A consumer toy brand wants a battery floor toy in the shape of a snail, made for it under contract. It is for babies who are learning to crawl and for toddlers. The snail drives off slowly, plays music, throws moving coloured light about the room and nods its head, so that the child goes after it. When it meets a wall or a chair leg it must turn away without help.

Children will hold its moving parts, push it along by hand, lean on it, pull at it and drop it. None of this may break it or free a small part. It runs indoors on smooth floors. A parent changes the cells; the cover must need a tool and must keep hold of its fastener. The brand sells two colour schemes and wants both from one set of tools. Its shelf price leaves little for the factory, so every function has to earn its cost.

| Target or limit | Value |
|---|---|
| Yearly volume | 200,000 |
| Factory cost, without cells | US$4.50 at most |
| Length, width, height | 150 × 105 × 150 mm at most |
| Mass with cells | 300 g at most |
| Speed on a smooth floor | 0.15 to 0.3 m/s |
| Supply | three AA cells (IEC LR6, up to 14.5 × 50.5 mm), 4.5 V |
| Power and running time | 1.6 W, 4 h on one set |
| Safety | EN 71-1 for children under 36 months |
| Drop | 850 mm |
| Press on the top | 110 N |
| Pull on anything that can be gripped | 90 N |
| Lean on a moving light | 50 N |

# The design

**1. What a child does to it, in numbers**

At the 300 g limit a drop brings 0.3 × 9.81 × 0.85 = 2.5 J. Three cells of 23 g bring 0.58 J of that, and on a flat landing they strike their cover. The hardest drive case with no hand on the toy is a blocked toy with all its weight on the driven wheels. At a friction of 0.8 they push 0.3 × 9.81 × 0.8 = 2.4 N, which is 16.5 mN·m on a 14 mm wheel. The 90 N pull decides the eye stalks, and the head's pivots and the steering unit must bear it too.

**2. One motor, and steering without a sensor**

Two driven wheels with a motor each, and a bump switch, would also turn away from walls. They cost a second motor, its driver and more leads, and the US$4.50 leaves little room for those. One 130-size motor drives wheels, lights and head.

The front wheels sit in a drum that can turn endlessly. An upright shaft runs down its axis, and a 10-tooth pinion at the foot drives a 14-tooth crown gear on the axle. While the wheels roll, friction at the drum's neck holds the heading. When they are blocked, the pinion carries the whole drum round until they can roll again.

This works only if the neck turns easily. The hood with the neck is acetal, greased, in an ABS collar. I estimate that it would jam at a friction near 0.26, against about 0.1 greased. The drum has 0.8 mm of room in the body.

**3. Cells flat in the belly, motor up the neck**

Side by side, three cells need 2 × 14.6 + 14.5 = 43.7 mm. The bay is 44 and the body 47 wide. A third cell on top of two would narrow the body, but it would stand where the main board and the lowest gears are.

The motor's can is 25 mm long. Laid flat before the cells it could add that to the 135 mm length and pass the limit of 150. It leans up at 56° into the hollow neck instead, where its weight lies over the driven wheels.

A through axle for the rear wheels would cross the battery door. Each rear wheel therefore idles on its own 2 mm pin between the body and a fairing.

**4. One gear, used four times**

- Wheels: 24/10 × 40/12 × 24/12 × 14/10 = 22.4 to 1. At an estimated 6,700 rpm that is 299 rpm, or 0.22 m/s.
- Head: 24/10 × (40/12)³ = 89 to 1, or 1.25 nods a second.
- Lights: one more 40/12 step, 296 to 1, or 23 rpm.

All gears are acetal, module 0.5. The same 40/12 gear fills four places. Its 2.15 mm bore runs on 2 mm pins and presses onto the 2.2 mm cam shaft, so one mould serves both uses.

The blocked case asks 16.5 / 22.4 / 0.9⁴ = 1.1 mN·m of the motor, with 0.9 for each mesh. Lights and head add about 0.1. The motor gives 1.8 at its peak and 0.6 continuously. The wheel drive has no slip clutch, to save cost. A hand that presses and pushes the toy can load the teeth further; that must be worked out, or a clutch added. The chip measures motor current and switches off after 1 s over 0.3 A, or at once over 0.7 A.

**5. Lamps that stand still inside lights that turn**

LEDs in the turning parts would need slip rings. Here two fixed boards shine into clear, faceted half balls of 47 mm. Behind 78 facets lie convex lenslets of 15 mm radius, which throw spots that sweep as the ball turns.

With their equators on the shell's flats, at 30.5 mm from the centre plane, the balls would make the toy 2 × (30.5 + 23.4) = 108 mm wide. They sit at 23 mm, in pale funnels, and the width is 93.

A spring-loaded toothed disc lets go when a child holds a ball, at an estimated 15 mN·m. A 50 N lean acts 23 mm outside the gearbox. It bends the 4 mm cross shaft to 50 × 23.3 / 6.28 = 185 MPa, and the acetal hub to 50 × 7.7 / 13.4 = 29 MPa. A harder knock lands the ball on its ring after about 1 mm.

**6. A nodding head with a steady neck seam**

The neck seam is an arc of 17.1 mm radius, and the head pivots at its centre. The 0.3 mm gap to the body then stays the same through the nod. A pivot on the seam would open one side and close the other. Higher up behind the neck, the gap between head and shell does open and close by a few millimetres, and needs a pinch test.

An eccentric with 1.5 mm of throw works on a 12.5 mm lever: 7° each way. A springy loop in the acetal link gives when the head is held. Ribs in the face land on the gearbox at 7.6° back and 9.5° forward, so of a hard push only the loop's force, about 2.5 N, reaches the gears.

Rigid eye stalks would snap or poke. Eye, stalk and flange are one piece of silicone, and the flange is boxed in between the head's halves. At 90 N the 4 mm stalk carries 90 / 12.6 = 7.2 MPa, against 10 for a high-tear grade.

**7. A battery door that must take the cells' blow**

Two hooks lie on sills in the body. One captive M2 screw pulls a brass insert onto a shoulder. Four ribs stiffen the door, and it is moulded in polycarbonate, which costs more but is much tougher than ABS. I estimate that it takes up about 0.5 J at a 300 N peak, a little less than the cells bring. Nothing shows yet that wheels and body take the rest, and a broken door would give a baby the cells. Its ribs and tongue must be widened until the sum reaches 0.58 J. Before release the door must hold the full 0.58 J in a test with its hooks, sills and screw seat.

**8. Colour by piece**

Each colour is its own moulding, so a second scheme needs only other resin. Body, shell, head and gearbox split into halves, with about 1° of draft on the skins.

**Making**

- ABS mouldings: skins, rings, gearbox, drum, battery box. Skins are 1.5 to 1.7 mm thick.
- PC mouldings: light balls, top panel, chest lens, battery door.
- Acetal mouldings: gears, hubs, clutch disc, eccentric, link, hood.
- PP wheels; TPE tyres on the front pair.
- Eyes: silicone pressed in a two-part mould.
- Shafts and axle: cold-headed wire. The thicker middles of axle, upright and cam shaft are stops for pressed parts.
- Contacts stamped; springs coiled; FR4 boards, drawn without their lamps, chip and other components.
- Bought: motor, 28 mm speaker, slide switch, chest LED, pins, sockets and plugs, 19 tapping screws, the door's screw, washer and insert.

**Leads**

Motor, speaker, chest LED and both lamp boards plug into five sockets on the main board. Three supply leads are soldered. No lead crosses a moving joint.

**Assembly and service**

1. Build axle, upright shaft and swivel; load the left gearbox half with gears, clutch, swivel and motor; close it.
2. Add link, eccentric, nape, eyes, face, lamp boards and hubs.
3. Set the door's insert in the battery box; fit contacts, switch and board.
4. Load the left body half with lens, gearbox and box; screw on the right half; plug in.
5. Add left ball, rear wheels and bonded fairings; then left shell with ring, speaker and panel; plug in the speaker; add right ball and right shell with its ring.
6. Put in the cells, hook in the door and screw it shut.

Parents open only the door. The bonded fairings mean that rear wheels are not replaced.

**Check against the brief**

- Volume: not shown. Moulding, heading and stamping suit it, but cavities and assembly time for 200,000 a year must be worked out.
- Cost: not costed. One motor, no sensor, the shared gear and plain moulded bearings serve it. A priced parts list must come before the tools.
- Size: met, 135 × 93 × 134 mm at the worst point of the nod, against 150 × 105 × 150.
- Mass: met, 248 g against 300.
- Speed: 0.22 m/s calculated on fresh cells; to be tested. At 1.1 V a cell the motor gets 2.6 V instead of 3.8 and, under the same load, falls from 6,700 to about 4,200 rpm. That gives 0.14 m/s, below the limit, so the wheels must be geared about a fifth faster and the blocked case worked out again.
- Turning away from obstacles: to be tested, also with dry grease.
- Supply: 3 × 1.5 = 4.5 V, met. As drawn, the bay takes cells of the largest size, with only 0.15 mm left at each side. Moulding tolerance can use that up, so the bay must be widened, and the body with it.
- Power: 4.5 V × 0.35 A = 1.6 W estimated; to be tested.
- Running time: 4 h needs 1.4 Ah; to be tested.
- Drop: not met on paper, with 0.5 J against 0.58 at the door; to be tested. The battery door is the weak spot and must be strengthened.
- 110 N press: to be tested.
- 90 N pull: to be tested, the eye stalks first.
- 50 N lean: stresses as above; to be tested.
- EN 71-1 as a whole: to be tested, with the music's loudness.
- Tool-only cover with captive screw: met.
- Two colour schemes: met.

The drum clears the floor by only 1.4 mm, so the toy will drag on a rug. Green and blue light fade as the cells run down. What is left after 4 h must be worked out; the main board may need a step-up converter.

design.py (build123d, millimetres) builds the pieces and their assembly, and ends with product, the parts list, where each made piece names the folder of its shop programs. Its other words: bodies: what moves as one, the first standing still; joins: how the copies of a body hold; joints: a tree, each at 0 in the pose drawn; flexible: thin and springy; loops: pins that close a linkage; couples: gears, screws, belts and cables; followers: pushed along until they touch; rolls: how it runs on the floor; springs: their two ends; cables: drawn only; order: each copy with the way it comes from, and how far; show: about six seconds of the product at work; along: threaded on before the wire is fixed; yearly: how many are made in a year; spec: the ratings, loads, sizes and flows of such a product; turn: leaves its place by turning; drives: what moves each axis. Part 1 of 3:

FILE: design.py
"""Interactive musical snail: a bump-and-go floor toy with turning light balls and a nodding head.
X is forward, Y left, Z up; the origin lies on the floor under the centre of the shell."""
import math
from functools import cache

from build123d import *



def toward(start, length, degrees):
    """The place that lies so far from start, in a direction counted from +X toward +Z."""
    return start[0] + length * math.cos(math.radians(degrees)), start[1] + length * math.sin(math.radians(degrees))


def bearing(start, end):
    """The direction from start to end, counted from +X toward +Z."""
    return math.degrees(math.atan2(end[1] - start[1], end[0] - start[0]))


# ---- Moulding and fastening
WALL, RIB, PLAY = 1.5, 1.2, 0.1
DRAFT, RIB_DRAFT, WINDOW_DRAFT = 1.0, 0.6, 3.2  # degrees; at a window, steel shuts on steel
TAPER = math.tan(math.radians(DRAFT))
SCREW_D, SCREW_HEAD_D, SCREW_HEAD_H, SCREW_LONG, SCREW_SHORT = 2.3, 4.4, 1.9, 8, 6  # pan-head tapping screws
PILOT, CLEAR, SCREW_WELL, POST_D, WELL_BOSS_D, SEAT = 1.8, 2.6, 4.7, 4.4, 6.6, 1.6  # SEAT: plastic under a head
PEG_D, PEG_L, SOCKET_D = 2.8, 3, 5.2

# ---- Axes, as (x, z)
SHELL_AT = (0, 57.5)  # centre of the shell, axis of the light balls
NOD_AT, NOD, HEAD_LEAN = (66, 60), 7, 3.5  # centre of the neck seam; degrees each way; lean of the head's parting
SWIVEL_X = 57.5
FRONT_WHEEL_D, REAR_WHEEL_D = 14, 18
FRONT_AXLE_Z, REAR_AXLE = FRONT_WHEEL_D / 2, (5.5, REAR_WHEEL_D / 2)

# ---- Body. Rows: z, tail, length of the tail's rounding, chest, half width at the cells, half width at the chest
BODY_HALF = 23.5
BODY_ROWS = [(4, -30.5, 17, 77.3, BODY_HALF, 20.8), (10, -31, 17, 77.4, BODY_HALF, 20.8), (16, -29.6, 15, 77.5, BODY_HALF, 20.8), (21, -27.4, 14, 77.5, BODY_HALF, 20.7),
             (26, -23.8, 16, 77.6, 23.2, 20.6), (34, -21, 20, 77.6, 22.6, 20.4), (44, -20, 22, 77.7, 21.5, 20.1), (52, -20, 22, 78.3, 19.8, 19.4), (60, -20, 22, 80, 14, 14)]
CHEST_ROUND, FLANK, BODY_FULL = 18, (36, 43, 47), 0.6  # length of the chest's rounding; where the flank narrows; fullness of the corners
BODY_FOOT = [(-35, 8), (20, 8.2), (85, 12.6)]  # the lower edge rises toward the chest
BODY_TOP = [(85, 57.6), (47.2, 57.6), (47.4, 52), (46.4, 47), (42.8, 39.2), (37.3, 30.8), (27.7, 22.8), (19, 20.4), (15.5, 21),
            (12, 23.5), (10.5, 24), (9, 24.4), (5, 24.3), (-6, 24.1), (-11, 24.9), (-16, 25.4), (-21, 24.9), (-35, 24.9)]  # the shell's foot bears on it before and behind the wheel
# A strip behind the shell's lip deepens the flank where it is lowest: its outline (x, z) and its section (y, z)
WAIST, WAIST_SECTION = [(13.5, 22.2), (13.5, 16), (32, 16), (32, 25.4), (18, 24.8)], [(22.3, 17), (22.7, 20.5), (22.2, 26), (21.4, 26), (21.4, 20.4)]
SEAM_R, SEAM_GAP = 17.1, 0.3
TAIL_TIE, TAIL_SCOOP = (-23.4, 20.8), 150  # this screw draws the halves together behind the cells, and its post dowels them; the way its well opens
BODY_SCREWS, BODY_PILOTS = {(40.4, 23.2): -8, (72.7, 40): 6.5, TAIL_TIE: 1.5}, (21.3, 10.5, 12)
TAIL_SCREW, TAIL_SCREW_L, TAIL_EAR_R = (-23.2, 33.4), 10, 3.6  # it clamps the body's two ears between the shell's posts
TAIL_NECK, TAIL_NECK_W = [(-24.1, 24.4), (-23.2, 24.4), (-22.2, 25.3), (-22.2, 29.7), (-24.1, 29.7)], 7  # straight under the screw
SWIRL_W, SWIRL_DEEP = 0.6, 0.3
# Swirls on the flank: centre, outer ring, and the scale of each ring
SWIRLS = [((49.6, 38), [(48.6, 45), (53, 44.4), (55.6, 41), (55.3, 36.6), (52.4, 33.1), (48, 31.4), (44.6, 30.4), (43, 32.6), (44.2, 36.4), (46.2, 41.4)], (1, 0.74, 0.48, 0.22)),
          ((52, 24.3), [(52, 29.1), (56.3, 24.6), (52, 19.5), (47.9, 24)], (1, 0.63, 0.27)),
          ((60.8, 14), [(60.8, 20), (65.4, 18), (67, 13.5), (60.8, 8.6), (54, 12.9), (56, 17.6)], (1, 0.66, 0.32)),
          ((35, 17.6), [(35, 20.4), (38, 17.7), (35, 14.8), (32, 17.6)], (1, 0.45)),
          ((-16.3, 15.5), [(-16.3, 19.1), (-12.7, 15.5), (-16.3, 11.9), (-19.9, 15.5)], (1, 0.62, 0.26))]
FLOOR_Z, SWIVEL_GAP = 10, 0.8
SILL, SILL_WEB = (38.4, 10, 11.3), (41, 13.4)  # the door's hooks lie on the sill: x of its edge, inner y, top; a web ties it to the screw post: x, inner y

# ---- Shell
SHELL_R, SHELL_SIDE = 42.5, 30.5  # a ball, cut flat at each side
PANEL_HALF, PANEL_Z, PANEL_FLANGE = 20, 80, 2.5
PANEL_RESTS, PANEL_REST_R, PANEL_REST_D = (52, 70, 110, 128), 31.3, 2.4  # pegs under the panel's flange
# The lip flares forward through these arches: x, then (y, z) from the bottom to the crown
LIP_ARCHES = [(6, (26.4, 10), (25.7, 17), (23.2, 24), (21.5, 32), (19, 44), (12, 54), (0, 58)),
              (19, (25.4, 11), (25.4, 19), (24.0, 26), (22.2, 34), (19.3, 45), (12, 55), (0, 59)),
              (32, (24.0, 12), (24.9, 22), (24.7, 30), (23.2, 38), (19.8, 48), (12, 57.5), (0, 61.5)),
              (45, (21.8, 13), (22.8, 25), (23.3, 34), (23.1, 43), (20.6, 53), (12, 62), (0, 65.5)),
              (58, (19.0, 14), (20.0, 27), (20.6, 37), (21.0, 47), (19.4, 58), (12, 67), (0, 70))]
LIP_EDGE = [(20.5, 17.8), (28.5, 21.4), (38.3, 29.7), (44.1, 38.4), (47.9, 46.6), (49.5, 55), (47, 61.2), (42.6, 66)]
LIP_GAP = 0.7  # behind the neck the edge follows the seam, clear of the nodding nape; its draft takes 0.2 of this
LIP_BEAD = [(20.4, 24.6, 19.6, 0.5), (23.4, 24.6, 20.6, 1.3), (28.1, 24.5, 23.2, 1.6), (37.2, 23.8, 31.1, 1.6), (42.3, 22.9, 38.7, 1.6), (46.1, 22.1, 47, 1.6), (47.6, 20.6, 53, 1.5), (46.9, 17.4, 57.6, 1.2), (45.2, 13.6, 60.4, 0.5)]  # the rolled edge: x, y, z, radius
SHELL_FOOT = [(-46, 25.2), (-16, 25.2), (-6, 24.4), (5, 24.6), (13, 22.9), (18, 19.6)]  # over the tail and round the fairing
SHELL_SCREWS = {(36.6, 63): -4, (-29.3, 76.3): -7}  # with where each post ends
SPEAKER_X, SOUND_SLOTS, SOUND_SLOT = -34.5, (-8, -4, 0, 4, 8), (1.3, 10.5)  # slots: z from the centre; width at the ends, half length
RING_R, RING_BORE_R, RING_LAND, RING_TABS = 29.2, 24.8, 0.6, 4  # the bore is 1 mm clear of the facets' corners
BALL_R, BALL_Y, BALL_WALL = 23.4, 23, 1.4  # light ball: radius over its facets, and the y of its equator
LENSLET_R, LENSLET_T = 15, 2.4  # behind each facet but those at the rim: a convex lens of f = 26, which throws each LED as a spot
BALL_FACETS = [(0, 1), (16, 6), (30, 12), (44, 18), (57, 18), (70, 24), (83, 24)]  # degrees from the axis, facets in that ring
BALL_FLANGE = (25.8, -2, -0.9)  # radius, from and to
BALL_TUBE = (7.8, 4, 13)  # diameter, lower end, floor of the hub's socket

# ---- Head, about its pivot. Rows: z, rise of the row toward the cheeks, nape, nose, half width, fullness of nape and face
HEAD_ROWS = [(-21, 0, -33, 12.8, 20.2, 0.7, 0.47), (-11, 0, -32, 12.6, 19.9, 0.7, 0.47), (0, 1, -24, 14.5, 19.4, 0.68, 0.52), (10, 2, -18.8, 17.4, 19.5, 0.58, 0.56), (19, 4, -18.5, 19.2, 19.8, 0.56, 0.57),
             (23, 3.5, -18.4, 21.6, 19.8, 0.55, 0.56), (28, 2, -17.7, 21.7, 19.2, 0.55, 0.55), (34.5, 0.5, -15, 18.9, 16.4, 0.55, 0.55), (40, 0, -10.4, 13.2, 11.4, 0.55, 0.55), (42.8, 0, -5.4, 7, 6, 0.55, 0.55), (43.6, 0, -1.9, 2.3, 2, 0.55, 0.55)]
HEAD_WALL, NAPE_EDGE = 1.7, (-22, 8.5)  # the nape clears the shell's lip
SMILE, SMILE_W, SMILE_DEEP = [(0, 20.5), (8.4, 21.3), (12.6, 23), (15.2, 25.2)], 1.1, 0.6  # y, z
DIMPLE = [(14.2, 27.2), (16.2, 25.4), (17, 22)]
HEAD_SCREWS, HEAD_PEG_Z = {(13.4, 8.5): 9, (-13.4, 8.5): 9, (0, 22.5): 17}, 35.5  # y and z, with the depth of each pilot; the one behind the smile, and the peg
PIVOT_D, PIVOT_Y, PIVOT_CONE, HEAD_LEVER, LINK_PIN_D = 3.6, (15.4, 17.6), 22, 12.5, 3
NOD_STOP, BACK_STOP = 9.5, 7.6  # pushed so far forward and backward, the face's ribs meet the gearbox
BACK_SEAT = (3, 2)  # the back stop's seat on the gearbox's top ear: its radius, and how far before the ear's centre its rib ends
EYE_Y, EYE_DECK = 12, (28.2, 30)  # the deck over the stalks' flanges
EYE_R, EYE_HIGH, LID, STALK_FOOT_D, STALK_FOOT_L = 8.2, 37.2, 0.45, 5.4, 10.9  # heights from the top of the flange
STALK_D = 4
EYE_FLANGE = (-4.5, 6.5, 4.6, 4)  # x from and to, half width, thickness; boxed in between face and nape, and longer in front, so that it fits only looking forward
LID_OPEN, LID_HINGE, LID_CORNER = (50, 40), 2.6, 3  # degrees above and below the gaze; how far behind the centre the lids' edges cross; the radius between them

# ---- Chest lens. Rows: z, front, half width; its arch as (y, z)
LENS_ROWS = [(9, 74.5, 19), (13, 77.9, 20.6), (18, 79.8, 21.1), (26, 80.2, 21.1), (33, 79.4, 20.9), (40, 77.5, 20.2)]
LENS_ARCH = [(16.6, 11.9), (15.6, 20), (13.9, 30), (11, 35.2), (5.7, 37.1), (0, 37.4)]
LENS_BACK, LENS_WALL, LENS_FLUTES = 69.9, 1.4, (-9, -6, -3, 0, 3, 6, 9)
LENS_EAR = (10, 14, 32.6, 36.6)  # y and z
LENS_HOOK, LENS_ARM_Y = (65.2, 66.6, 17.4, 16.1, 21.2), 13.7  # at the foot: x from and to, outer y, z from and to; the inside of its arm
CHEST_LED = (73.2, 24)

# ---- Wheel fairing. Rows: y from the body's wall, rear, front, top
FAIRING_ROWS = [(0, -11.6, 20, 24), (3, -11.4, 19.7, 23.7), (6, -10, 18.4, 22.4), (8.5, -7.5, 16.1, 20), (10.3, -3.8, 13, 16.4), (11.3, 0.6, 9.2, 12.4)]
FAIRING_Z, FAIRING_PEGS = 7.3, [(-6.2, 12.5), (15.6, 14)]
FAIRING_FORK, FAIRING_BRANCH = (4.6, 14.5), (9.5, 42)  # a forked groove: its fork, and each branch's length and rise
REAR_WHEEL_Y, REAR_HUB_Y, REAR_PIN_Y, REAR_PIN_L = (24.4, 29.4), 24.9, 22.9, 10  # each wheel idles on a pin between two blind holes

# ---- Gears: module 0.5, 20 degrees
MODULE, PRESSURE, SHIFT, BACKLASH = 0.5, math.radians(20), 0.3, 0.1
MOTOR_TEETH, PINION_TEETH, WHEEL_TEETH, CROWN_TEETH, AXLE_TEETH = 10, 12, 40, 24, 14
WHEEL_FACE, PINION_FACE, PINION_L, CROWN_DISC = 2, 2.8, 5, 1.2
SHAFT_D, CAM_SHAFT_D, RUN_BORE, PRESS_BORE, PIN_L = 2, 2.2, 2.15, 1.95, 12
RUN_PLAY = RUN_BORE - SHAFT_D
SHOULDER = 1  # upright shaft, axle and cam shaft are so much thicker in the middle, and what is pressed on stops there
CROSS_SHAFT_D, CROSS_SHAFT_L, CROSS_SQUARE = 4, 50, (4.2, 5.7, 5)  # the square on which the clutch disc slides: across flats, across corners, length
SHAFT_CHAMFER, CENTRES = 0.3, MODULE * (PINION_TEETH + WHEEL_TEETH) / 2
DRIVE_AT = (SWIVEL_X, 31.5)
FIRST_AT = toward(DRIVE_AT, CENTRES, 164)
SECOND_AT = toward(FIRST_AT, CENTRES, 153)
THIRD_AT = toward(SECOND_AT, CENTRES, 160)
CAM_AT = toward(THIRD_AT, CENTRES, bearing(THIRD_AT, SHELL_AT) + math.degrees(math.acos(math.dist(THIRD_AT, SHELL_AT) / 2 / CENTRES)))
GEAR_Y, GEAR_STEP = 9.7, 2.5  # back of the first wheels; each further one lies a step to the right
MOTOR_ANGLE, MOTOR_FRONT, PINION_FROM = 56, 12.4, 3.5  # the motor's axis runs through the first gear's; distances from there
CLUTCH_TEETH, CLUTCH_R, CLUTCH_H, CLUTCH_DISC, CLUTCH_D, CLUTCH_HUB = 6, (3.2, 4.6), 0.75, 1.4, 11, (7.9, 5)  # the hub's diameter and length
CLUTCH_SPRING = dict(wire=0.6, outer=9.6, active_coils=3, free_length=13)  # 2.9 N: the clutch slips at about 15 mN m, however a ball is pushed
THROW, CAM_D, LINK_T, LINK_W = 1.5, 8, 1.8, 2.4
LINK_LOOP = (14, 7, 13)  # distance from the eye, radius, length of the legs: 0.7 N/mm, and 29 MPa with the head held against a stop

# ---- Gearbox; gears and bores are greased as it is loaded
CASE_IN, CASE_WALL, CASE_R, CROWN_ROOM, MOTOR_IN = 10.1, 1.3, 10.95, 7.6, 7.65
CASE_OUT = CASE_IN + CASE_WALL
CASE_EARS = [(SHELL_AT, 14.9, 135), (FIRST_AT, 45, MOTOR_ANGLE), (DRIVE_AT, 14.9, 228)]
CASE_SCREWS, EAR_D = [toward(*ear) for ear in CASE_EARS], 5.6
CASE_PEGS, SHELL_PEG, SHELL_PEG_D = [(50.5, 26.5), (62, 36.5)], (28.5, 35.5), 4  # for the body, and for the shell
GEAR_BOSS_D, CAM_BOSS_D, CROSS_BOSS_D, PIN_Y, BORE_LAND, EAR_TOP = 4.6, 6, (6.8, 7.8), 11.6, 3, 8.5  # the cross shaft's bosses: left, and right inside the spring
LAMP_Y, LAMP_D, LAMP_BORE, BOARD_T, LAMP_POST_R, LAMP_POST_ANGLE = 16.5, 31, 8.4, 1.2, 9.5, 50
LEAD_GUARD = (8.3, 15.6, 4)  # a curved rib keeps the chest LED's leads off the eccentric: inner radius, y of its edge, and how far under the cam shaft it ends
HUB_D, HUB_FLATS, HUB_SLEEVE_D, HUB_GRIP, HUB_Y = 5.4, 4.4, 7, 6, CASE_OUT + 0.3  # the hubs hold the cross shaft endwise against the gearbox

# ---- Swivel: only the drum shows. The hood is acetal, and its neck and thrust face are greased: at a friction of 0.2 or less it turns under the wheels' push, where 0.3 would lock it
DRUM_R, DRUM_Z, DRUM_FLOOR, DRUM_EDGE = 20, (1.4, 10), 1.1, 2
HOOD_R, HOOD_TOP, NECK_D, NECK_Z, COLLAR_D = 15, 15.6, 7, (16, 20.5), 11
NECK_FLANGE = (4.4, 20.7, 21.9)  # radius, from and to: the swivel hangs on it when the toy is lifted
FOOT_PINION_Z, UPRIGHT_Z, AXLE_CROWN_HUB = 9.3, (9.4, 28.4), 1.5
CROWN_RELIEF = (0.4, 1.7, 5)  # a hollow in the drum's floor under the axle's crown gear, on both sides, since the drum fits either way round: gap to the rim, y from and to
AXLE_L, AXLE_RIB_Y, FRONT_WHEEL_Y, TYRE_T, TYRE_W, SWIVEL_SCREW_X, SWIVEL_SEAT_Z = 29, 12.2, (7, 12.05), 1.3, 3.4, 10.3, 3.7

# ---- Battery bay for three AA cells (IEC LR6, 14.5 x 50.5 at most)
CELL_D, CELL_L, CELL_PITCH, CELL_Z = 14.3, 50.3, 14.6, 17
BAY_X, BAY_R, BAY_WALL, BAY_HALF, BAY_SIDE_Z = (-18.5, 35.6), 7.4, 1.1, 21.8, 21.6
# Under 300 N from the cells the door takes up 0.5 J, nearly all that they bring in the 850 mm drop of EN 71-1, at about 70 MPa in its ribs and tongue
BAY_Z, DOOR_Z, DOOR_RAMP, DOOR_SCREW_X, DOOR_TONGUE = 8.3, (7.1, 7.8), -12, -22.6, 5.5  # foot of the front wall; the door's underside at the rear and at the front, and where it starts to rise
DOOR_HOOK, DOOR_HOOK_Y, DOOR_HOOK_Z = (2, 1.8), (12, 21.2), (11.5, 13.1)  # thickness of the upright, and the tab's reach over the sill
DOOR_RIB_TOP, DOOR_RIB_W = 12.1, 2.4
DOOR_SCREW, DOOR_WASHER = (2, 8, 4, 1.6), (3.8, 0.5)  # ISO 7045 M2 x 8, captive
DOOR_INSERT, INSERT_SHOULDER = (3, 4), 1.6  # brass, drawn without its knurl, which stands 0.3 over the hole; the screw draws it onto the shoulder
DECK_Z = (9.7, 11.2)
DECK = [(-19, 19), (-23.9, 17), (-26.7, 12), (-28.5, 4)]  # x, y
LEDGES = [(-21.7, 14.8), (-25.2, 6.2)]  # the body's ledge under the deck: its corners as (x, y)
LUG = (39.6, 12, 15.1, 16.9)  # the box's front lugs: x of the tip, inner y, z from and to
CONTACT_T, CONTACT_HALF, BUTTON_D, BUTTON_H, TAG_W, TAG_TOP = 0.3, 3.4, 2.6, 0.35, 2.8, 11.7
BARB = (0.25, 1.2, -0.8, -1.6)  # how far it stands out of each edge; where it starts, peaks and ends
CONTACT_CORNER, TAG_HOLE = 0.4, (1.5, 10.2)  # the hole's diameter and place
CELL_SPRING = dict(wire=0.4, outer=5, active_coils=2, free_length=5.5)
CELL_SPRING_L = BAY_X[1] - BAY_X[0] - 2 * CONTACT_T - BUTTON_H - CELL_L
SWITCH_AT = (-22.6, 8.8)  # x, y
BOARD_AT, BOARD_SIZE, BOARD_HOLES = (-0.5, 30), (30, 31), [(-11, -7.3), (11, 7.3)]  # x, z of its underside; screw and peg
BOARD_RESTS = [(-6, 9.4), (-4, -9.4)]  # they take the push on the plugs

# ---- Bought units
MOTOR_D, MOTOR_FLATS, MOTOR_L, MOTOR_CAP, MOTOR_TABS, MOTOR_TAB_X, MOTOR_SHAFT_L = 20.1, 15.1, 25, 5, 3, 6.6, 9  # 130 size
MOTOR_BOSS, MOTOR_REAR_BOSS, MOTOR_REAR_ROOM = (6.1, 1.6), (10, 2.3), 3.8  # diameter and height; the rear seat also takes the shaft's end
SPEAKER_D, SPEAKER_H, SPEAKER_RIM, SPEAKER_GASKET, SPEAKER_TRAY, SPEAKER_FLOOR, SPEAKER_CUP = 28, 5, 2, 0.6, 2.6, 22, 13.5
PLUG_PITCH, SOCKET_Y, SOCKET_H, SOCKET_FLOOR, SOCKET_WALL, PLUG_TOP = 1.5, (-2.2, 1.3), 4.5, 1.1, 0.45, 5.7  # JST ZH, top entry; across the row of pins; heights over the board
# Sockets on the main board: ways, middle of the row of pins (x, y), and turn
SOCKETS = {"left": (4, (-9.5, 12.4), 180), "right": (4, (-9.5, -12.4), 0), "motor": (3, (-1, 12.4), 180), "chest": (2, (-1.5, -12.4), 0), "speaker": (2, (-11.9, -0.8), -90)}
SWITCH_SIZE, SWITCH_LEVER, SWITCH_TRAVEL, SWITCH_PINS = (8.5, 3.7, 3.5), (2, 1.5, 5), 2, (-2.5, 0, 2.5)


# ======== Features that many pieces share

def side(y, at=(0, 0), turn=0):
    """The plane at y on which a sketch has the product's x and z; its normal is -Y."""
    return Plane(origin=(at[0], y, at[1]), x_dir=(math.cos(math.radians(turn)), 0, math.sin(math.radians(turn))), z_dir=(0, -1, 0))


def cone(start, end, d, draft=RIB_DRAFT):
    """A boss or core pin that is d across at start and widens toward end."""
    way = Vector(end) - Vector(start)
    return Solid.make_cone(d / 2, d / 2 + way.length * math.tan(math.radians(draft)), way.length, Plane(start, z_dir=way))


def pilot(mouth, floor):
    """The core pin for a tapping screw's hole; it has the pilot's size where the thread grips."""
    mouth, floor = Vector(mouth), Vector(floor)
    return cone(floor, mouth + (mouth - floor).normalized() * 0.1, PILOT - 2 * ((mouth - floor).length - 4) * math.tan(math.radians(RIB_DRAFT)))


def at_xz(at, y=0):
    return [at[0], y, at[1]]


def disc(d, z0, z1, x=0):
    return Solid.make_cylinder(d / 2, z1 - z0, Plane((x, 0, z0)))


def post(at, y0, y1, d, draft=RIB_DRAFT):
    """A boss or core pin along Y at (x, z), d across at y0 and widening toward y1."""
    return cone((at[0], y0, at[1]), (at[0], y1, at[1]), d, draft)


def rib(xs, ys, zs, along="Y", draft=RIB_DRAFT):
    """A block between these limits that widens from the first to the second limit along one axis."""
    k, limits, ends = "XYZ".index(along), (xs, ys, zs), []
    for level, grow in zip(limits[k], (0, abs(limits[k][1] - limits[k][0]) * math.tan(math.radians(draft)))):
        (u0, u1), (v0, v1) = ((min(pair) - grow, max(pair) + grow) for i, pair in enumerate(limits) if i != k)
        ends.append(Wire.make_polygon([(*corner[:k], level, *corner[k:]) for corner in ((u0, v0), (u1, v0), (u1, v1), (u0, v1))]))
    return Solid.make_loft(ends, ruled=True)


def block(xs, ys, zs):
    return rib(xs, ys, zs, draft=0)


def prism(points, y0, y1):
    """An outline in x and z, drawn out along Y."""
    return Solid.extrude(Face(Wire.make_polygon([(x, y0, z) for x, z in points])), (0, y1 - y0, 0))


def turned(profile):
    """A profile of (radius, z), revolved about Z."""
    return Solid.revolve(Face(Wire.make_polygon([(r, 0, z) for r, z in profile])), 360, Axis.Z)


def stroke(line, width):
    """A band with round ends along a curve in the XY plane."""
    spots = [(line.position_at(k / 16), line.tangent_at(k / 16) * (width / 2)) for k in range(17)]
    left, right = ([p + Vector(-t.Y, t.X) * s for p, t in spots] for s in (1, -1))
    ends = [Edge.make_three_point_arc(left[k], spots[k][0] + spots[k][1] * s, right[k]) for k, s in ((0, -1), (-1, 1))]
    return Face(Wire([Edge.make_spline(right), ends[1], Edge.make_spline(left), ends[0]]))


def ball(radius):
    """A ball about the shell's centre, with its poles on the axis of the light balls."""
    return Solid.make_sphere(radius, side(0, SHELL_AT, -100))


# ======== The sculpted skins

def eased(rows, count):
    """Rows at even steps, on curves that pass through the given ones and never overshoot them."""
    steps = [math.hypot(b[0] - a[0], max(abs(v - u) for u, v in zip(a[1:], b[1:]))) for a, b in zip(rows, rows[1:])]
    rates = [[(v - u) / h for u, v in zip(a, b)] for a, b, h in zip(rows, rows[1:], steps)]
    slopes = [rates[0], *([2 * p * q / (p + q) if p * q > 0 else 0 for p, q in zip(a, b)] for a, b in zip(rates, rates[1:])), rates[-1]]
    out = []
    for i in range(count):
        s, k = i * sum(steps) / (count - 1), 0
        while k < len(steps) - 1 and s > steps[k]:
            s, k = s - steps[k], k + 1
        t, h = s / steps[k], steps[k]
        out.append([(1 + 2 * t) * (1 - t) ** 2 * a + t * (1 - t) ** 2 * h * p + t * t * (3 - 2 * t) * b + t * t * (t - 1) * h * q for a, b, p, q in zip(rows[k], rows[k + 1], slopes[k], slopes[k + 1])])
    return out


def lean(rows, k, column):
    """The angle at which a column runs along the first one at row k."""
    a, b = rows[max(k - 1, 0)], rows[min(k + 1, len(rows) - 1)]
    return math.atan2(b[column] - a[column], b[0] - a[0])


@cache
def body_form(inset=0.0):
    """The left half of the body as a solid, inset from its skin; it reaches a little past the centre plane."""
    rows, plans, past, full = eased(BODY_ROWS, 14), [], -0.4 - inset / 4, BODY_FULL
    for k, (z, tail, heel, chest, rear_w, front_w) in enumerate(rows):
        a, b = tail + heel, chest - CHEST_ROUND
        tail, chest, rear_w, front_w = tail + inset / math.cos(lean(rows, k, 1)), chest - inset, rear_w - inset, front_w - inset
        curves = [[(tail, past), (tail + 1.5 * TAPER * rear_w, full * rear_w), (a - full * (a - tail), rear_w), (a, rear_w)],
                  [(a, rear_w), *((x, rear_w) for x in FLANK), (FLANK[-1], front_w), (b, front_w)],
                  [(b, front_w), (b + full * (chest - b), front_w), (chest - 1.5 * TAPER * front_w, full * front_w), (chest, past)]]
        plans.append(Wire([*(Edge.make_bezier(*((x, y, z) for x, y in curve)) for curve in curves), Edge.make_line((chest, past, z), (tail, past, z))]))
    return Solid.make_loft(plans)


@cache
def lip_form(inset=0.0):
    """The left half of the shell's lip as a solid, inset from its skin."""
    arches, past = [], -0.4 - inset / 4
    for x, *points in LIP_ARCHES:
        line = Edge.make_spline([Vector(x, y, z) for y, z in points], [Vector(0, points[1][0] - points[0][0], points[1][1] - points[0][1]), Vector(0, -1, 0.08)], parameters=list(range(len(points))))
        spots = [line.position_at(k / 10) + line.tangent_at(k / 10).cross(Vector(-1, 0, 0)) * inset for k in range(11)]
        spots[0].Z, spots[-1].Y = points[0][1] - inset, past
        corner = Vector(x, past, spots[0].Z)
        arches.append(Wire([Edge.make_spline(spots, parameters=list(range(11))), Edge.make_line(spots[-1], corner), Edge.make_line(corner, spots[0])]))
    return Solid.make_loft(arches)


@cache
def head_form(way, inset=0.0):
    """The face (way 1) or the nape (way -1) as a solid, inset from its skin; it reaches a little past the parting at x = 0."""
    rows, plans, past = eased(HEAD_ROWS, 25), [], -way * (0.2 + inset / 4)
    for k, (z, rise, nape, nose, half, nape_full, face_full) in enumerate(rows):
        (tip, full), slope = (nose, face_full) if way > 0 else (nape, nape_full), lean(rows, k, 4)
        tip, half, z = tip - way * inset * math.cos(slope), half - inset * math.cos(slope), z + inset * math.sin(slope)
        quarters = [Edge.make_bezier((past, s * half, z + rise), (full * tip, s * (half - TAPER * abs(tip)), z + rise), (tip, s * full * half, z), (tip, 0, z)) for s in (1, -1)]
        plans.append(Wire([*quarters, Edge.make_line((past, -half, z + rise), (past, half, z + rise))]))
    return Solid.make_loft(plans)


@cache
def lens_form(inset=0.0):
    """The bulge of the chest lens as a solid, inset from its skin."""
    rows, plans = eased(LENS_ROWS, 10), []
    for k, (z, front, half) in enumerate(rows):
        back, front, half = front - CHEST_ROUND - 2, front - inset / math.cos(lean(rows, k, 1)), half - inset
        quarters = [Edge.make_bezier((back, s * half, z), (back + 0.57 * (front - back), s * half, z), (front, s * 0.57 * half, z), (front, 0, z)) for s in (1, -1)]
        plans.append(Wire([*quarters, Edge.make_line((back, -half, z), (back, half, z))]))
    return Solid.make_loft(plans)


@cache
def lens_arch(inset, back):
    """The lens as seen from the front, drawn forward from x = back with draft; inset moves its sides and crown only."""
    ends = []
    for x in (back, 84):
        less, foot = inset + (x - LENS_BACK) * TAPER, LENS_ARCH[0][1]
        half = [(y * (1 - less / LENS_ARCH[2][0]), z - less * (z - foot) / (LENS_ARCH[-1][1] - foot)) for y, z in LENS_ARCH]
        arch = [(x, y, z) for y, z in half] + [(x, -y, z) for y, z in half[-2::-1]]
        feet = [(x, s * (half[0][0] + 0.5), foot - 4) for s in (1, -1)]
        ends.append(Wire([Edge.make_spline([feet[0], *arch, feet[1]], parameters=[-0.5, *range(len(arch)), len(arch) - 0.5]), Edge.make_line(*feet)]))
    return Solid.make_loft(ends, ruled=True)


@cache
def fairing_form(inset=0.0):
    """The left wheel fairing as a solid, inset from its skin; it reaches past its rim and below its lower edge."""
    rows, arches = eased(FAIRING_ROWS, 9), []
    for k, (y, rear, front, top) in enumerate(rows):
        slope = lean(rows, k, 3)
        y, less = BODY_HALF + y + inset * math.sin(slope) - (k == 0) * (0.3 + inset / 4), inset * math.cos(slope)
        rear, front, top, mid, low = rear + less, front - less, top - less, (rear + front) / 2, FAIRING_Z - 1 - inset
        quarters = [Edge.make_bezier((x, y, low), (x, y, low + 0.66 * (top - low)), (mid + 0.62 * (x - mid), y, top), (mid, y, top)) for x in (rear, front)]
        arches.append(Wire([*quarters, Edge.make_line((rear, y, low), (front, y, low))]))
    return Solid.make_loft(arches)


# ======== Body

def body_outline():
    """The body in side view: lower edge, neck seam, and the upper edge that the shell covers."""
    with BuildPart() as outline:
        with BuildSketch(side(0)):
            Polygon(*BODY_FOOT, *BODY_TOP, align=None)
            with Locations(NOD_AT):
                Circle(SEAM_R + SEAM_GAP, mode=Mode.SUBTRACT)
            with Locations(REAR_AXLE):
                Circle(2.6)  # lug for the wheel's pin
        extrude(amount=BODY_HALF + 2, dir=(0, 1, 0), taper=0.7)
    return outline.part


def lens_seat():
    """The chest lens's opening in the body, with the pockets for its ear and its hook."""
    (y0, y1, z0, z1), (back, front, tip, low, high) = LENS_EAR, LENS_HOOK
    arm = rib((back - PLAY, LENS_BACK), (LENS_ARCH[0][0] - 0.2, 12), (low - 0.3, high + 0.3))
    hook = rib((back - PLAY, front + PLAY), (tip + PLAY, 12), (low - 0.2, high + 0.2))
    return [arm, hook, lens_arch(-PLAY, LENS_BACK - PLAY), rib((LENS_BACK - PLAY, LENS_BACK + RIB + PLAY), (y1 + PLAY, y0 - 2), (z0 - PLAY, z1 + PLAY))]


def swirl_grooves():
    with BuildPart() as grooves:
        with BuildSketch(side(BODY_HALF + 1)):
            for centre, ring, scales in SWIRLS:
                for scale_ in scales:
                    for wider, mode in ((SWIRL_W / 2, Mode.ADD), (-SWIRL_W / 2, Mode.SUBTRACT)):
                        with BuildLine():
                            Spline(*(toward(centre, scale_ * math.dist(centre, p) + wider, bearing(centre, p)) for p in ring), periodic=True)
                        make_face(mode=mode)
        extrude(amount=7)
        add(body_form(SWIRL_DEEP), mode=Mode.SUBTRACT)
    return grooves.part


@cache
def body_blank():
    """What both body halves have, on the left side."""
    deep = BODY_HALF + 1
    with BuildPart() as room:
        add(body_form(WALL))
        with BuildPart(mode=Mode.SUBTRACT):  # sill, web and floor beside the swivel
            add(rib((SILL[0], SILL_WEB[0] + RIB), (SILL[1], deep), (FLOOR_Z, SILL[2])))
            add(rib((SILL_WEB[0], SILL_WEB[0] + 1), (SILL_WEB[1] + 0.6, deep), (FLOOR_Z + 0.5, 22)))
            add(rib((0, 12), (SILL[1] + 1, deep), (0, 1)).rotate(Axis.Y, -bearing(*BODY_FOOT[1:])).translate((SILL_WEB[0] + 0.5, 0, FLOOR_Z + 0.2)))
            add(Solid.make_cylinder(DRUM_R + SWIVEL_GAP, 20, Plane((SWIVEL_X, 0, 0))), mode=Mode.SUBTRACT)
        for z in (LUG[2] - 0.2 - RIB, LUG[3] + 0.2):  # the box's lug slides between these
            add(rib((BAY_X[1] + BAY_WALL + 0.3, SILL_WEB[0] + 0.5), (SILL_WEB[1], deep), (z, z + RIB)), mode=Mode.SUBTRACT)
        for x, y in LEDGES:  # and its deck between these
            add(rib((-32, x), (y, deep), (DECK_Z[0] - 0.25 - WALL, DECK_Z[0] - 0.25)), mode=Mode.SUBTRACT)
        add(rib((-32, BAY_X[0] - BAY_WALL - 0.3), (LEDGES[0][1], deep), (DECK_Z[1] + 0.2, DECK_Z[1] + 0.2 + RIB)), mode=Mode.SUBTRACT)
        for at in CASE_PEGS:  # sockets for the gearbox
            add(post(at, CASE_OUT + PLAY, deep, SOCKET_D), mode=Mode.SUBTRACT)
        add(rib((LENS_BACK - PLAY - RIB, LENS_BACK + 2 * RIB + PLAY), (CASE_OUT + 0.3, deep), (LENS_EAR[2] - RIB - PLAY, LENS_EAR[3] + 0.6)), mode=Mode.SUBTRACT)
        for xs, y in (((LENS_HOOK[0] - PLAY - RIB, LENS_HOOK[0] - PLAY), 14.6), ((LENS_HOOK[1] + PLAY, LENS_HOOK[1] + PLAY + WALL), 16)):  # behind and before the lens's hook
            add(rib(xs, (y, deep), LENS_HOOK[3:]), mode=Mode.SUBTRACT)
    with BuildPart() as waist:
        with BuildSketch(side(BODY_HALF)):
            Polygon(*WAIST, align=None)
        extrude(amount=3, dir=(0, -1, 0), taper=DRAFT)
        with BuildSketch(Plane.YZ):
            Polygon(*WAIST_SECTION, align=None)
        extrude(amount=SWIVEL_X, dir=(1, 0, 0), mode=Mode.INTERSECT)
    with BuildPart() as body:
        add(body_form())
        add(swirl_grooves(), mode=Mode.SUBTRACT)
        add(room.part, mode=Mode.SUBTRACT)
        add(body_outline(), mode=Mode.INTERSECT)
        add(waist.part)
        with BuildSketch(side(0)):
            Polygon(*TAIL_NECK, align=None)
        extrude(amount=TAIL_NECK_W, dir=(0, 1, 0), taper=DRAFT)
        add(rib((TAIL_NECK[0][0] + 0.4, TAIL_NECK[2][0] - 0.2), (0, TAIL_NECK_W - 0.1), (TAIL_NECK[0][1] - 0.1, TAIL_NECK[2][1] + 0.3)))  # fills its root
        with BuildSketch(side(0, TAIL_SCREW)):
            Circle(TAIL_EAR_R)
            Rectangle(2.6, TAIL_EAR_R + 1, align=(Align.CENTER, Align.MAX))
            Circle(CLEAR / 2, mode=Mode.SUBTRACT)
        extrude(amount=WALL, dir=(0, 1, 0))
        for at in CASE_PEGS:
            add(post(at, 18.5, CASE_OUT, PEG_D), mode=Mode.SUBTRACT)
        for at in FAIRING_PEGS:
            add(post(at, BODY_HALF - 2, deep, PEG_D + PLAY), mode=Mode.SUBTRACT)
        add(post(REAR_AXLE, REAR_HUB_Y - 0.2, BODY_HALF - 0.5, 4.3))
        add(post(REAR_AXLE, REAR_PIN_Y - 0.15, REAR_HUB_Y, SHAFT_D + 0.06), mode=Mode.SUBTRACT)
    return body.part


def boss(at, y0, d, skin):
    """A boss that is d across at y0 and reaches from there to the wall of this skin."""
    return [post(at, y0, 32, d) & skin, post(at, y0, max(y0, 0) + 1, d)]


def screw_well(at, skin, seat):
    """The boss round a sunk screw head; where it reaches into the left half, and at the tail, it has a collar that slips over the post."""
    return boss(at, 0 if at == TAIL_TIE else seat - RIB * (seat < 0), WELL_BOSS_D, skin)


def well_bore(at, seat):
    """The hole for a sunk screw whose post ends at y = seat."""
    return [post(at, seat + SEAT, 33, SCREW_WELL), post(at, seat - 1, seat + SEAT + 1, CLEAR), post(at, seat, seat - 3, POST_D + PLAY)]


def tail_scoop(grow=0):
    """The tail tie's well lies open toward the skin, which would else run out over it in a knife edge."""
    half = SCREW_WELL / 2 + grow
    return rib((0, 8), (BODY_SCREWS[TAIL_TIE] + SEAT + 1 - grow, 33), (-half, half)).rotate(Axis.Y, -TAIL_SCOOP).translate(at_xz(TAIL_TIE))


def make_body_left():
    with BuildPart() as body:
        add(body_blank())
        for (at, seat), depth in zip(BODY_SCREWS.items(), BODY_PILOTS):
            add(boss(at, -seat, POST_D - 0.1, body_form(WALL / 2)))
            add(pilot(at_xz(at, -seat), at_xz(at, depth)), mode=Mode.SUBTRACT)
        add(rib((-32, TAIL_TIE[0] - PILOT), (0, BODY_HALF), (TAIL_TIE[1] - 1.5, TAIL_TIE[1] + 1.5)) & body_form(WALL / 2))  # joins the tie's post to the tail
        top = DECK_Z[1] + SWITCH_SIZE[2] + 2 * PLAY  # this shelf keeps the switch down
        add(rib((-32, SWITCH_AT[0] - 0.7), (5, BODY_HALF), (top, top + RIB + 0.2)) & body_form(WALL / 2))
        add(lens_seat(), mode=Mode.SUBTRACT)
    return body.part


def make_body_right():
    with BuildPart() as body:
        add(body_blank())
        for at, seat in BODY_SCREWS.items():
            add(screw_well(at, body_form(WALL / 2), seat))
            add(well_bore(at, seat), mode=Mode.SUBTRACT)
        add([*lens_seat(), tail_scoop()], mode=Mode.SUBTRACT)
        mirror(about=Plane.XZ, mode=Mode.REPLACE)
    return body.part


@cache
def fairing_blank():
    with BuildPart() as room:
        add(fairing_form(WALL))
        for at in FAIRING_PEGS:
            add(post(at, BODY_HALF - 1, BODY_HALF + 12, PEG_D + 0.6), mode=Mode.SUBTRACT)
        add(post(REAR_AXLE, REAR_WHEEL_Y[1] + 0.3, BODY_HALF + 12, 4.2), mode=Mode.SUBTRACT)
    with BuildPart() as grooves:
        with BuildSketch(side(BODY_HALF + 13, FAIRING_FORK)):
            length, rise = FAIRING_BRANCH
            for way in (-90, rise, 180 - rise):
                Rectangle(length, SWIRL_W, rotation=way, align=(Align.MIN, Align.CENTER))
        extrude(amount=12)
        add(fairing_form(SWIRL_DEEP), mode=Mode.SUBTRACT)
    with BuildPart() as fairing:
        add(fairing_form())
        add(grooves.part, mode=Mode.SUBTRACT)
        add(room.part, mode=Mode.SUBTRACT)
        add(rib((-20, 30), (BODY_HALF + 13, BODY_HALF + 0.03), (FAIRING_Z + 0.15, 40)), mode=Mode.INTERSECT)
        for at in FAIRING_PEGS:
            add(post(at, BODY_HALF - WALL + 0.1, BODY_HALF + 0.5, PEG_D))
        add(post(REAR_AXLE, REAR_PIN_Y + REAR_PIN_L + 0.15, REAR_WHEEL_Y[1], SHAFT_D + 0.02), mode=Mode.SUBTRACT)
    return fairing.part


def make_fairing_left():
    return fairing_blank()


def make_fairing_right():
    with BuildPart() as fairing:
        add(fairing_blank())
        mirror(about=Plane.XZ, mode=Mode.REPLACE)
    return fairing.part


def make_chest_lens():
    y0, y1, z0, z1 = LENS_EAR
    foot, (led_x, led_z) = LENS_ARCH[0][1], CHEST_LED
    with BuildPart() as flutes:
        for y in LENS_FLUTES:
            add(rib((LENS_BACK, 84), (y - 0.3, y + 0.3), (foot + 3, 34.5 - abs(y) / 3), "X"))
        add(lens_form(SWIRL_DEEP), mode=Mode.SUBTRACT)
    with BuildPart() as room:
        add(lens_form(LENS_WALL))
        add(lens_arch(LENS_WALL, LENS_BACK - 1), mode=Mode.INTERSECT)
        add(cone((led_x + 1, 0, led_z), (84, 0, led_z), 5.3), mode=Mode.SUBTRACT)  # holds the LED
    back, front, tip, low, high = LENS_HOOK
    arms = [rib((back, 80), (s * LENS_ARM_Y, s * tip), (low, high), "X") for s in (1, -1)]
    with BuildPart() as hooks:  # the side walls run on backward, and turn out
        add(arms)
        add(lens_arch(0, back).fuse(block((back, front), (-30, 30), (0, 30))), mode=Mode.INTERSECT)
        split(bisect_by=Plane.YZ.offset(LENS_BACK), keep=Keep.BOTTOM)
    with BuildPart() as lens:
        add(lens_form())
        add(lens_arch(0, LENS_BACK), mode=Mode.INTERSECT)
        for s in (1, -1):
            add(block((LENS_BACK, LENS_BACK + RIB), (s * y0, s * y1), (z0, z1)))
        add(room.part.cut(*arms), mode=Mode.SUBTRACT)
        add(hooks.part)
        add(flutes.part, mode=Mode.SUBTRACT)
        add(rib((84, back - 1), (-30, 30), (foot + 0.15, 50), "X"), mode=Mode.INTERSECT)
        add(cone((led_x + 5.4, 0, led_z), (led_x, 0, led_z), 3.06), mode=Mode.SUBTRACT)
    return lens.part


# ======== Shell

def shell_form(inset=0.0):
    return ball(SHELL_R - inset).fuse(lip_form(inset))


def lip_bead():
    """The rolled edge of the lip; it fades out behind the neck."""
    spots, rings = [Vector(x, y, z) for x, y, z, _ in LIP_BEAD], []
    path = Edge.make_spline(spots)
    for spot, (*_, radius) in zip(spots, LIP_BEAD):
        way = path.tangent_at(spot)
        rings.append(Wire.make_circle(radius, Plane(spot, x_dir=way.cross(way.cross(Vector(0, 1, 0))), z_dir=way)))
    return Solid.make_loft(rings)


def shell_openings():
    """The window for the top panel, and the sound slots."""
    width, half = SOUND_SLOT
    return [rib((-50, 50), (PANEL_HALF, -2), (PANEL_Z + 0.1, 110)),
            *(rib((-SHELL_R - 0.6, SPEAKER_X - 3.6), (half - abs(z) / 4, -2), (SHELL_AT[1] + z - width / 2, SHELL_AT[1] + z + width / 2), "Y", WINDOW_DRAFT) for z in SOUND_SLOTS)]


def speaker_seat():
    """The speaker's rim and the opening in front of its cone."""
    facing = lambda x: Plane((x, 0, SHELL_AT[1]), z_dir=(1, 0, 0))
    return [Solid.make_cylinder(SPEAKER_D / 2 + PLAY, SPEAKER_GASKET + 0.6, facing(SPEAKER_X - 0.05)), Solid.make_cylinder(SPEAKER_D / 2 - SPEAKER_RIM, 7, facing(SPEAKER_X - 2))]


@cache
def shell_blank():
    """What both shell halves have, on the left side."""
    with BuildPart() as room:
        add(shell_form(WALL))
        add(post(SHELL_PEG, CASE_OUT + PLAY, SHELL_SIDE, SHELL_PEG_D + 2 * RIB), mode=Mode.SUBTRACT)  # socket on the gearbox, with a web above and below
        add(rib((SHELL_PEG[0] - 0.5, SHELL_PEG[0] + 0.5), (15.6, SHELL_SIDE), (SHELL_PEG[1] - 7, SHELL_PEG[1] + 7)), mode=Mode.SUBTRACT)
        add(rib((SPEAKER_X - 0.15 - RIB, SPEAKER_X - 0.2), (-1, SHELL_SIDE), (30, 85)), mode=Mode.SUBTRACT)  # baffle
        for way in PANEL_RESTS:
            add(post(toward(SHELL_AT, PANEL_REST_R, way), PANEL_HALF + 1, SHELL_SIDE, PANEL_REST_D), mode=Mode.SUBTRACT)
        for below, above in zip(SOUND_SLOTS, SOUND_SLOTS[1:]):  # a rib behind each bar of the grille
            z = SHELL_AT[1] + (below + above) / 2
            add(rib((-SHELL_R, SPEAKER_X - 2.7), (-1, SHELL_SIDE), (z - 0.5, z + 0.5)), mode=Mode.SUBTRACT)
        for z in (SHELL_AT[1] - 9, SHELL_AT[1] + 9):  # clips behind the speaker's rim
            add(rib((SPEAKER_X - 1, SPEAKER_X + 2.4), (8.2, SHELL_SIDE), (z - RIB / 2, z + RIB / 2)), mode=Mode.SUBTRACT)
    with BuildPart() as shell:
        add([shell_form(), lip_bead()])
        add(room.part, mode=Mode.SUBTRACT)
        with BuildSketch(side(BODY_HALF)):
            with BuildLine():
                Spline(*LIP_EDGE)
                Polyline(LIP_EDGE[-1], (LIP_EDGE[-1][0], 110), (SHELL_FOOT[0][0], 110), SHELL_FOOT[0])
                Spline(*SHELL_FOOT, LIP_EDGE[0])
            make_face()
            with Locations(NOD_AT):
                Circle(SEAM_R + LIP_GAP, mode=Mode.SUBTRACT)
        extrude(amount=2 * SHELL_SIDE, dir=(-0.03, 1, 0.015), both=True, mode=Mode.INTERSECT)  # the slant drafts the edge
        add(block((-50, 60), (0, SHELL_SIDE), (0, 110)), mode=Mode.INTERSECT)
        add(post(SHELL_AT, SHELL_SIDE, SHELL_SIDE - 4, 2 * RING_R), mode=Mode.SUBTRACT)
        add(shell_openings(), mode=Mode.SUBTRACT)
        add(speaker_seat(), mode=Mode.SUBTRACT)
        add(post(SHELL_PEG, 21, CASE_OUT, SHELL_PEG_D - 0.1), mode=Mode.SUBTRACT)
    return shell.part


def make_shell_left():
    with BuildPart() as shell:
        add(shell_blank())
        for at, seat in {**SHELL_SCREWS, TAIL_SCREW: -WALL}.items():
            add(boss(at, -seat, POST_D, ball(SHELL_R - WALL / 2)))
            add(pilot(at_xz(at, -seat), at_xz(at, 16 - seat)) & ball(SHELL_R - WALL), mode=Mode.SUBTRACT)
    return shell.part


def make_shell_right():
    with BuildPart() as shell:
        add(shell_blank())
        for at, seat in {**SHELL_SCREWS, TAIL_SCREW: WALL}.items():
            add(screw_well(at, ball(SHELL_R - WALL / 2), seat))
            add(well_bore(at, seat), mode=Mode.SUBTRACT)
        mirror(about=Plane.XZ, mode=Mode.REPLACE)
    return shell.part


def make_top_panel():
    """A band of the shell's ball; its flanges lie under the shell's halves."""
    edge, under = PANEL_HALF - PLAY, SHELL_R - WALL - PLAY
    with BuildPart() as panel:
        add(ball(SHELL_R))
        add(rib((-50, 50), (-edge + 0.2, edge - 0.2), (SHELL_AT[1] + SHELL_R + 1, PANEL_Z - 1), "Z"), mode=Mode.INTERSECT)
        add(ball(under) & rib((-50, 50), (-edge - PANEL_FLANGE, edge + PANEL_FLANGE), (SHELL_AT[1] + SHELL_R, PANEL_Z - 1), "Z"))
        add(ball(SHELL_R - WALL) & rib((-50, 50), (-edge + 2, edge - 2), (SHELL_AT[1] + SHELL_R, PANEL_Z - 2), "Z"), mode=Mode.SUBTRACT)
        add(ball(under - RIB), mode=Mode.SUBTRACT)
        split(bisect_by=Plane.XY.offset(PANEL_Z + PLAY))
    return panel.part


def make_ring():
    """A pale funnel round the light ball, set into the shell from inside up to its tabs and bonded. Z is the distance from the centre plane."""
    inside = lambda r: math.sqrt((SHELL_R - WALL) ** 2 - r * r) - 0.08
    rim, root, tip = RING_R - 0.06, RING_R - 2.7, RING_R + 1.8
    with BuildPart() as ring:
        add(turned([(RING_BORE_R, BALL_Y), (RING_BORE_R + 0.05, BALL_Y + RING_LAND), (RING_R - 0.9, SHELL_SIDE), (rim, SHELL_SIDE), (rim + 0.03, SHELL_SIDE - 2.7), (RING_R - 1.1, SHELL_SIDE - 2.7), (RING_BORE_R + 1.3, BALL_Y)]))
        with BuildSketch(Plane.XZ):
            Polygon((root, inside(tip) - 0.4), (root, inside(tip) - RIB), (tip, inside(tip) - RIB), (tip, inside(tip)), (rim - 0.5, inside(rim - 0.5)), align=None)
        lug = revolve(axis=Axis.Z, revolution_arc=20, mode=Mode.PRIVATE)
        with PolarLocations(0, RING_TABS, -10):
            add(lug)
    return ring.part

def hub_flats(z0, z1, d, flats):
    """The hub's end, or the socket that takes it: round with two flats, widening from z0 toward z1."""
    return cone((0, 0, z0), (0, 0, z1), d) & rib((-d, d), (-flats / 2, flats / 2), (z0, z1), "Z")


def make_light_ball():
    """A hemisphere about Z, faceted outside and lined with lenslets, with its equator at z = 0."""
    (flange_r, low, high), (tube_d, tube_z, socket_z) = BALL_FLANGE, BALL_TUBE
    crystal, lenslets = cone((0, 0, BALL_R + 1), (0, 0, low), 2 * BALL_R + 0.1, DRAFT), []
    for row, (polar, count) in enumerate(BALL_FACETS):
        for k in range(count):
            way = Vector(0, 0, 1).rotate(Axis.Y, polar).rotate(Axis.Z, 360 * (k + row % 2 / 2) / count)
            crystal = crystal.split(Plane(way * BALL_R, z_dir=way), Keep.BOTTOM)
            if 0 < row < len(BALL_FACETS) - 1:
                lenslets.append(Solid.make_sphere(LENSLET_R, Plane(way * (BALL_R - LENSLET_T + LENSLET_R), x_dir=way, z_dir=way.cross(Vector(0, 0, 1)))))
    with BuildPart() as room:
        Sphere(BALL_R - BALL_WALL, arc_size1=0, align=None)
        add(cone((0, 0, 0), (0, 0, low - 1), 2 * (BALL_R - BALL_WALL), 2))
        for lenslet in lenslets:
            add(lenslet, mode=Mode.SUBTRACT)
        add(cone((0, 0, tube_z), (0, 0, BALL_R), tube_d), mode=Mode.SUBTRACT)
    with BuildPart() as light:
        add(crystal)
        add(cone((0, 0, high), (0, 0, low), 2 * flange_r, DRAFT))
        add(room.part, mode=Mode.SUBTRACT)
        add(hub_flats(socket_z, tube_z - 1, HUB_D + PLAY, HUB_FLATS + PLAY), mode=Mode.SUBTRACT)
        add(cone((0, 0, socket_z + SEAT), (0, 0, BALL_R + 1), SCREW_WELL), mode=Mode.SUBTRACT)
        add(cone((0, 0, socket_z - 1), (0, 0, socket_z + SEAT + 1), CLEAR), mode=Mode.SUBTRACT)
    return light.part


# ======== Head, about its pivot

def head_outline(way):
    """A head half in side view: the arc of the neck seam below, open at the nape for the shell's lip."""
    with BuildPart() as outline:
        with BuildSketch(side(25)):
            Circle(SEAM_R)
            Polygon((-SEAM_R + 0.1, 0), (25, -10), (25, 50), (NAPE_EDGE[0], 50), NAPE_EDGE, align=None)
        extrude(amount=50)
        split(bisect_by=Plane.YZ, keep=Keep.TOP if way > 0 else Keep.BOTTOM)
    return outline.part


def head_seats():
    """Half of each lies in the face and half in the nape: pivot sockets, the link's socket and the holes for the stalks."""
    seats = [post((0, 0), s * (PIVOT_Y[1] + 0.2), 0, PIVOT_D + 0.2, 0.1) for s in (1, -1)] + [post((0, -HEAD_LEVER), -PIVOT_Y[1] - 0.2, 0, LINK_PIN_D + 0.2, 0.1)]
    return seats + [Solid.make_cylinder(STALK_FOOT_D / 2 + 0.05, STALK_FOOT_L + 5, Plane((0, y, EYE_DECK[0] - 0.5))) for y in (EYE_Y, -EYE_Y)]


def head_blank(way, bosses):
    """A hollow head half with its pivot pads, the pockets for the stalks' flanges, and these bosses."""
    ends, (back, front, half_width, thick) = (-way, way * 30), EYE_FLANGE
    inner, floor, stop = EYE_Y - half_width - PLAY, EYE_DECK[0] - thick - PLAY, (front if way > 0 else back) + way * PLAY
    with BuildPart() as room:
        add(head_form(way, HEAD_WALL))
        add(rib(ends, (PIVOT_Y[0] + 0.15, 24), (-3.3, 3.3), "X"), mode=Mode.SUBTRACT)
        add(rib(ends, (-24, -PIVOT_Y[0] - 0.15), (-HEAD_LEVER - 3, 3.3), "X"), mode=Mode.SUBTRACT)
        add(rib(ends, (-24, 24), (EYE_DECK[0] + PLAY, EYE_DECK[1]), "X"), mode=Mode.SUBTRACT)
        for s in (1, -1):  # each pocket's floor, its inner wall, and the rib at its end
            add(rib(ends, (s * (inner - 0.5), s * 24), (floor - RIB, floor), "X"), mode=Mode.SUBTRACT)
            add(rib(ends, (s * (inner - RIB), s * inner), (floor - RIB - 0.3, EYE_DECK[0] + 0.5), "X"), mode=Mode.SUBTRACT)
            add(rib((stop, ends[1]), (s * EYE_Y - RIB / 2, s * EYE_Y + RIB / 2), (floor - 0.5, EYE_DECK[0] + 0.5), "X"), mode=Mode.SUBTRACT)
        add(bosses, mode=Mode.SUBTRACT)
    with BuildPart() as half:
        add(head_form(way))
        add(room.part, mode=Mode.SUBTRACT)
        add(head_outline(way), mode=Mode.INTERSECT)
        add(head_seats(), mode=Mode.SUBTRACT)
    return half.part


def nod_stops():
    """Two ribs behind the throat and a web across it, whose edges lie on the motor's pocket at the forward stop."""
    across = math.dist(FIRST_AT, NOD_AT) * math.sin(math.radians(bearing(FIRST_AT, NOD_AT) - MOTOR_ANGLE))
    way = MOTOR_ANGLE + HEAD_LEAN + NOD_STOP
    foot = toward((0, 0), MOTOR_D / 2 + CASE_WALL + PLAY + across, way - 90)
    low, high = toward(foot, -14, way), toward(foot, -9, way)
    outline = prism([low, high, (25, high[1] + 12), (25, low[1] - 1)], -25, 25)
    web = rib((0, 25), (-24, 24), (high[1] - RIB - PLAY, high[1] - PLAY), "X")
    return [web & outline, *(rib((0, 25), (s * 1.1, s * (1.1 + RIB)), (-20, 5), "X") & outline for s in (1, -1))]


def back_stop():
    """A rib under the middle screw's boss, whose hollow edge lies on the gearbox's top ear when the nose is pushed back."""
    (radius, ahead), ear, ear_r = BACK_SEAT, CASE_SCREWS[1], EAR_D / 2 + EAR_TOP * math.tan(math.radians(RIB_DRAFT))
    way, boss_z = bearing(NOD_AT, ear) + HEAD_LEAN - BACK_STOP, max(z for _, z in HEAD_SCREWS)
    x, z = toward((0, 0), math.dist(NOD_AT, ear), way)
    with BuildPart() as stop:
        add(rib((x + ahead, 25), (-RIB / 2, RIB / 2), (z - EAR_D / 2, boss_z - CLEAR / 2), "X"))
        with BuildSketch(side(0, toward((x, z), radius - ear_r, way + 90))):
            Circle(radius)
        extrude(amount=RIB, both=True, mode=Mode.SUBTRACT)
    return stop.part


def make_head_face():
    with BuildPart() as smile:
        with BuildSketch(Plane.YZ.offset(3)):
            for line in ([*((-u, v) for u, v in SMILE[:0:-1]), *SMILE], DIMPLE, [(-u, v) for u, v in DIMPLE]):
                add(stroke(Edge.make_spline([Vector(spot) for spot in line]), SMILE_W))
        extrude(amount=22)
        add(head_form(1, SMILE_DEEP), mode=Mode.SUBTRACT)
    with BuildPart() as face:
        add(head_blank(1, [cone((-1, *at), (25, *at), POST_D) for at in HEAD_SCREWS] + [cone((-1, 0, HEAD_PEG_Z), (25, 0, HEAD_PEG_Z), SOCKET_D), *nod_stops(), back_stop()]))
        add(smile.part, mode=Mode.SUBTRACT)
        for at, depth in HEAD_SCREWS.items():
            add(pilot((0, *at), (depth, *at)), mode=Mode.SUBTRACT)
        add(cone((14, 0, HEAD_PEG_Z), (-0.1, 0, HEAD_PEG_Z), PEG_D - 0.15), mode=Mode.SUBTRACT)
    return face.part


def make_head_nape():
    with BuildPart() as nape:
        add(head_blank(-1, [cone((1, *at), (-25, *at), WELL_BOSS_D) for at in HEAD_SCREWS] + [cone((1, 0, HEAD_PEG_Z), (-25, 0, HEAD_PEG_Z), PEG_D + 0.5)]))
        add(cone((PEG_L, 0, HEAD_PEG_Z), (-0.5, 0, HEAD_PEG_Z), PEG_D - 0.06))
        for at in HEAD_SCREWS:
            add(cone((-SEAT, *at), (-25, *at), SCREW_WELL), mode=Mode.SUBTRACT)
            add(cone((1, *at), (-SEAT - 1, *at), CLEAR), mode=Mode.SUBTRACT)
    return nape.part


def make_eye():
    """Flange, stalk and eye in one, with the flange's top at z = 0; the ball lies a step below its lids and looks along +X."""
    (above, below), (back, front, half_width, thick), foot, stalk = LID_OPEN, EYE_FLANGE, STALK_FOOT_D / 2, STALK_D / 2
    with BuildPart() as opening:
        with BuildSketch(side(EYE_R + 1, (-LID_HINGE, EYE_HIGH))):
            Polygon((0, 0), toward((0, 0), 20, -below), toward((0, 0), 20, above), align=None)
            fillet(vertices().sort_by(Axis.X)[0], LID_CORNER)
        extrude(amount=2 * EYE_R + 2)
        with Locations((0, 0, EYE_HIGH)):
            Sphere(EYE_R - LID, rotation=(0, 0, 180), mode=Mode.SUBTRACT)
    with BuildPart() as eye:
        with BuildSketch(Plane.XZ):
            with BuildLine():
                Polyline((foot, STALK_FOOT_L), (foot, -1), (0, -1), (0, EYE_HIGH - 5), (4.6, EYE_HIGH - 5))
                Spline((4.6, EYE_HIGH - 5), (3.1, EYE_HIGH - 8.4), (stalk + 0.1, EYE_HIGH - 12.5), tangents=((-0.5, -1), (-0.06, -1)))
                Spline((stalk + 0.1, EYE_HIGH - 12.5), (stalk, STALK_FOOT_L + 9), tangents=((-0.06, -1), (0, -1)))
                Spline((stalk, STALK_FOOT_L + 9), (foot, STALK_FOOT_L), tangents=((0, -1), (0.2, -1)))
            make_face()
        revolve(axis=Axis.Z)
        with BuildSketch(side(0, ((back + front) / 2, -thick / 2))):
            RectangleRounded(front - back, thick, 0.5)
        extrude(amount=half_width, both=True, taper=DRAFT)
        with Locations((0, 0, EYE_HIGH)):
            Sphere(EYE_R, rotation=(0, 0, 180))
        add(opening.part, mode=Mode.SUBTRACT)
    return eye.part


# ======== Gears, each about Z with a tooth on +X

def tooth_half_angle(teeth, shift, radius):
    """Half the angle that an involute tooth takes up at this radius."""
    pitch_r, involute = MODULE * teeth / 2, lambda a: math.tan(a) - a
    thick = MODULE * (math.pi / 2 + 2 * shift * math.tan(PRESSURE)) - BACKLASH / 2
    return thick / (2 * pitch_r) + involute(PRESSURE) - involute(math.acos(min(1, pitch_r * math.cos(PRESSURE) / radius)))
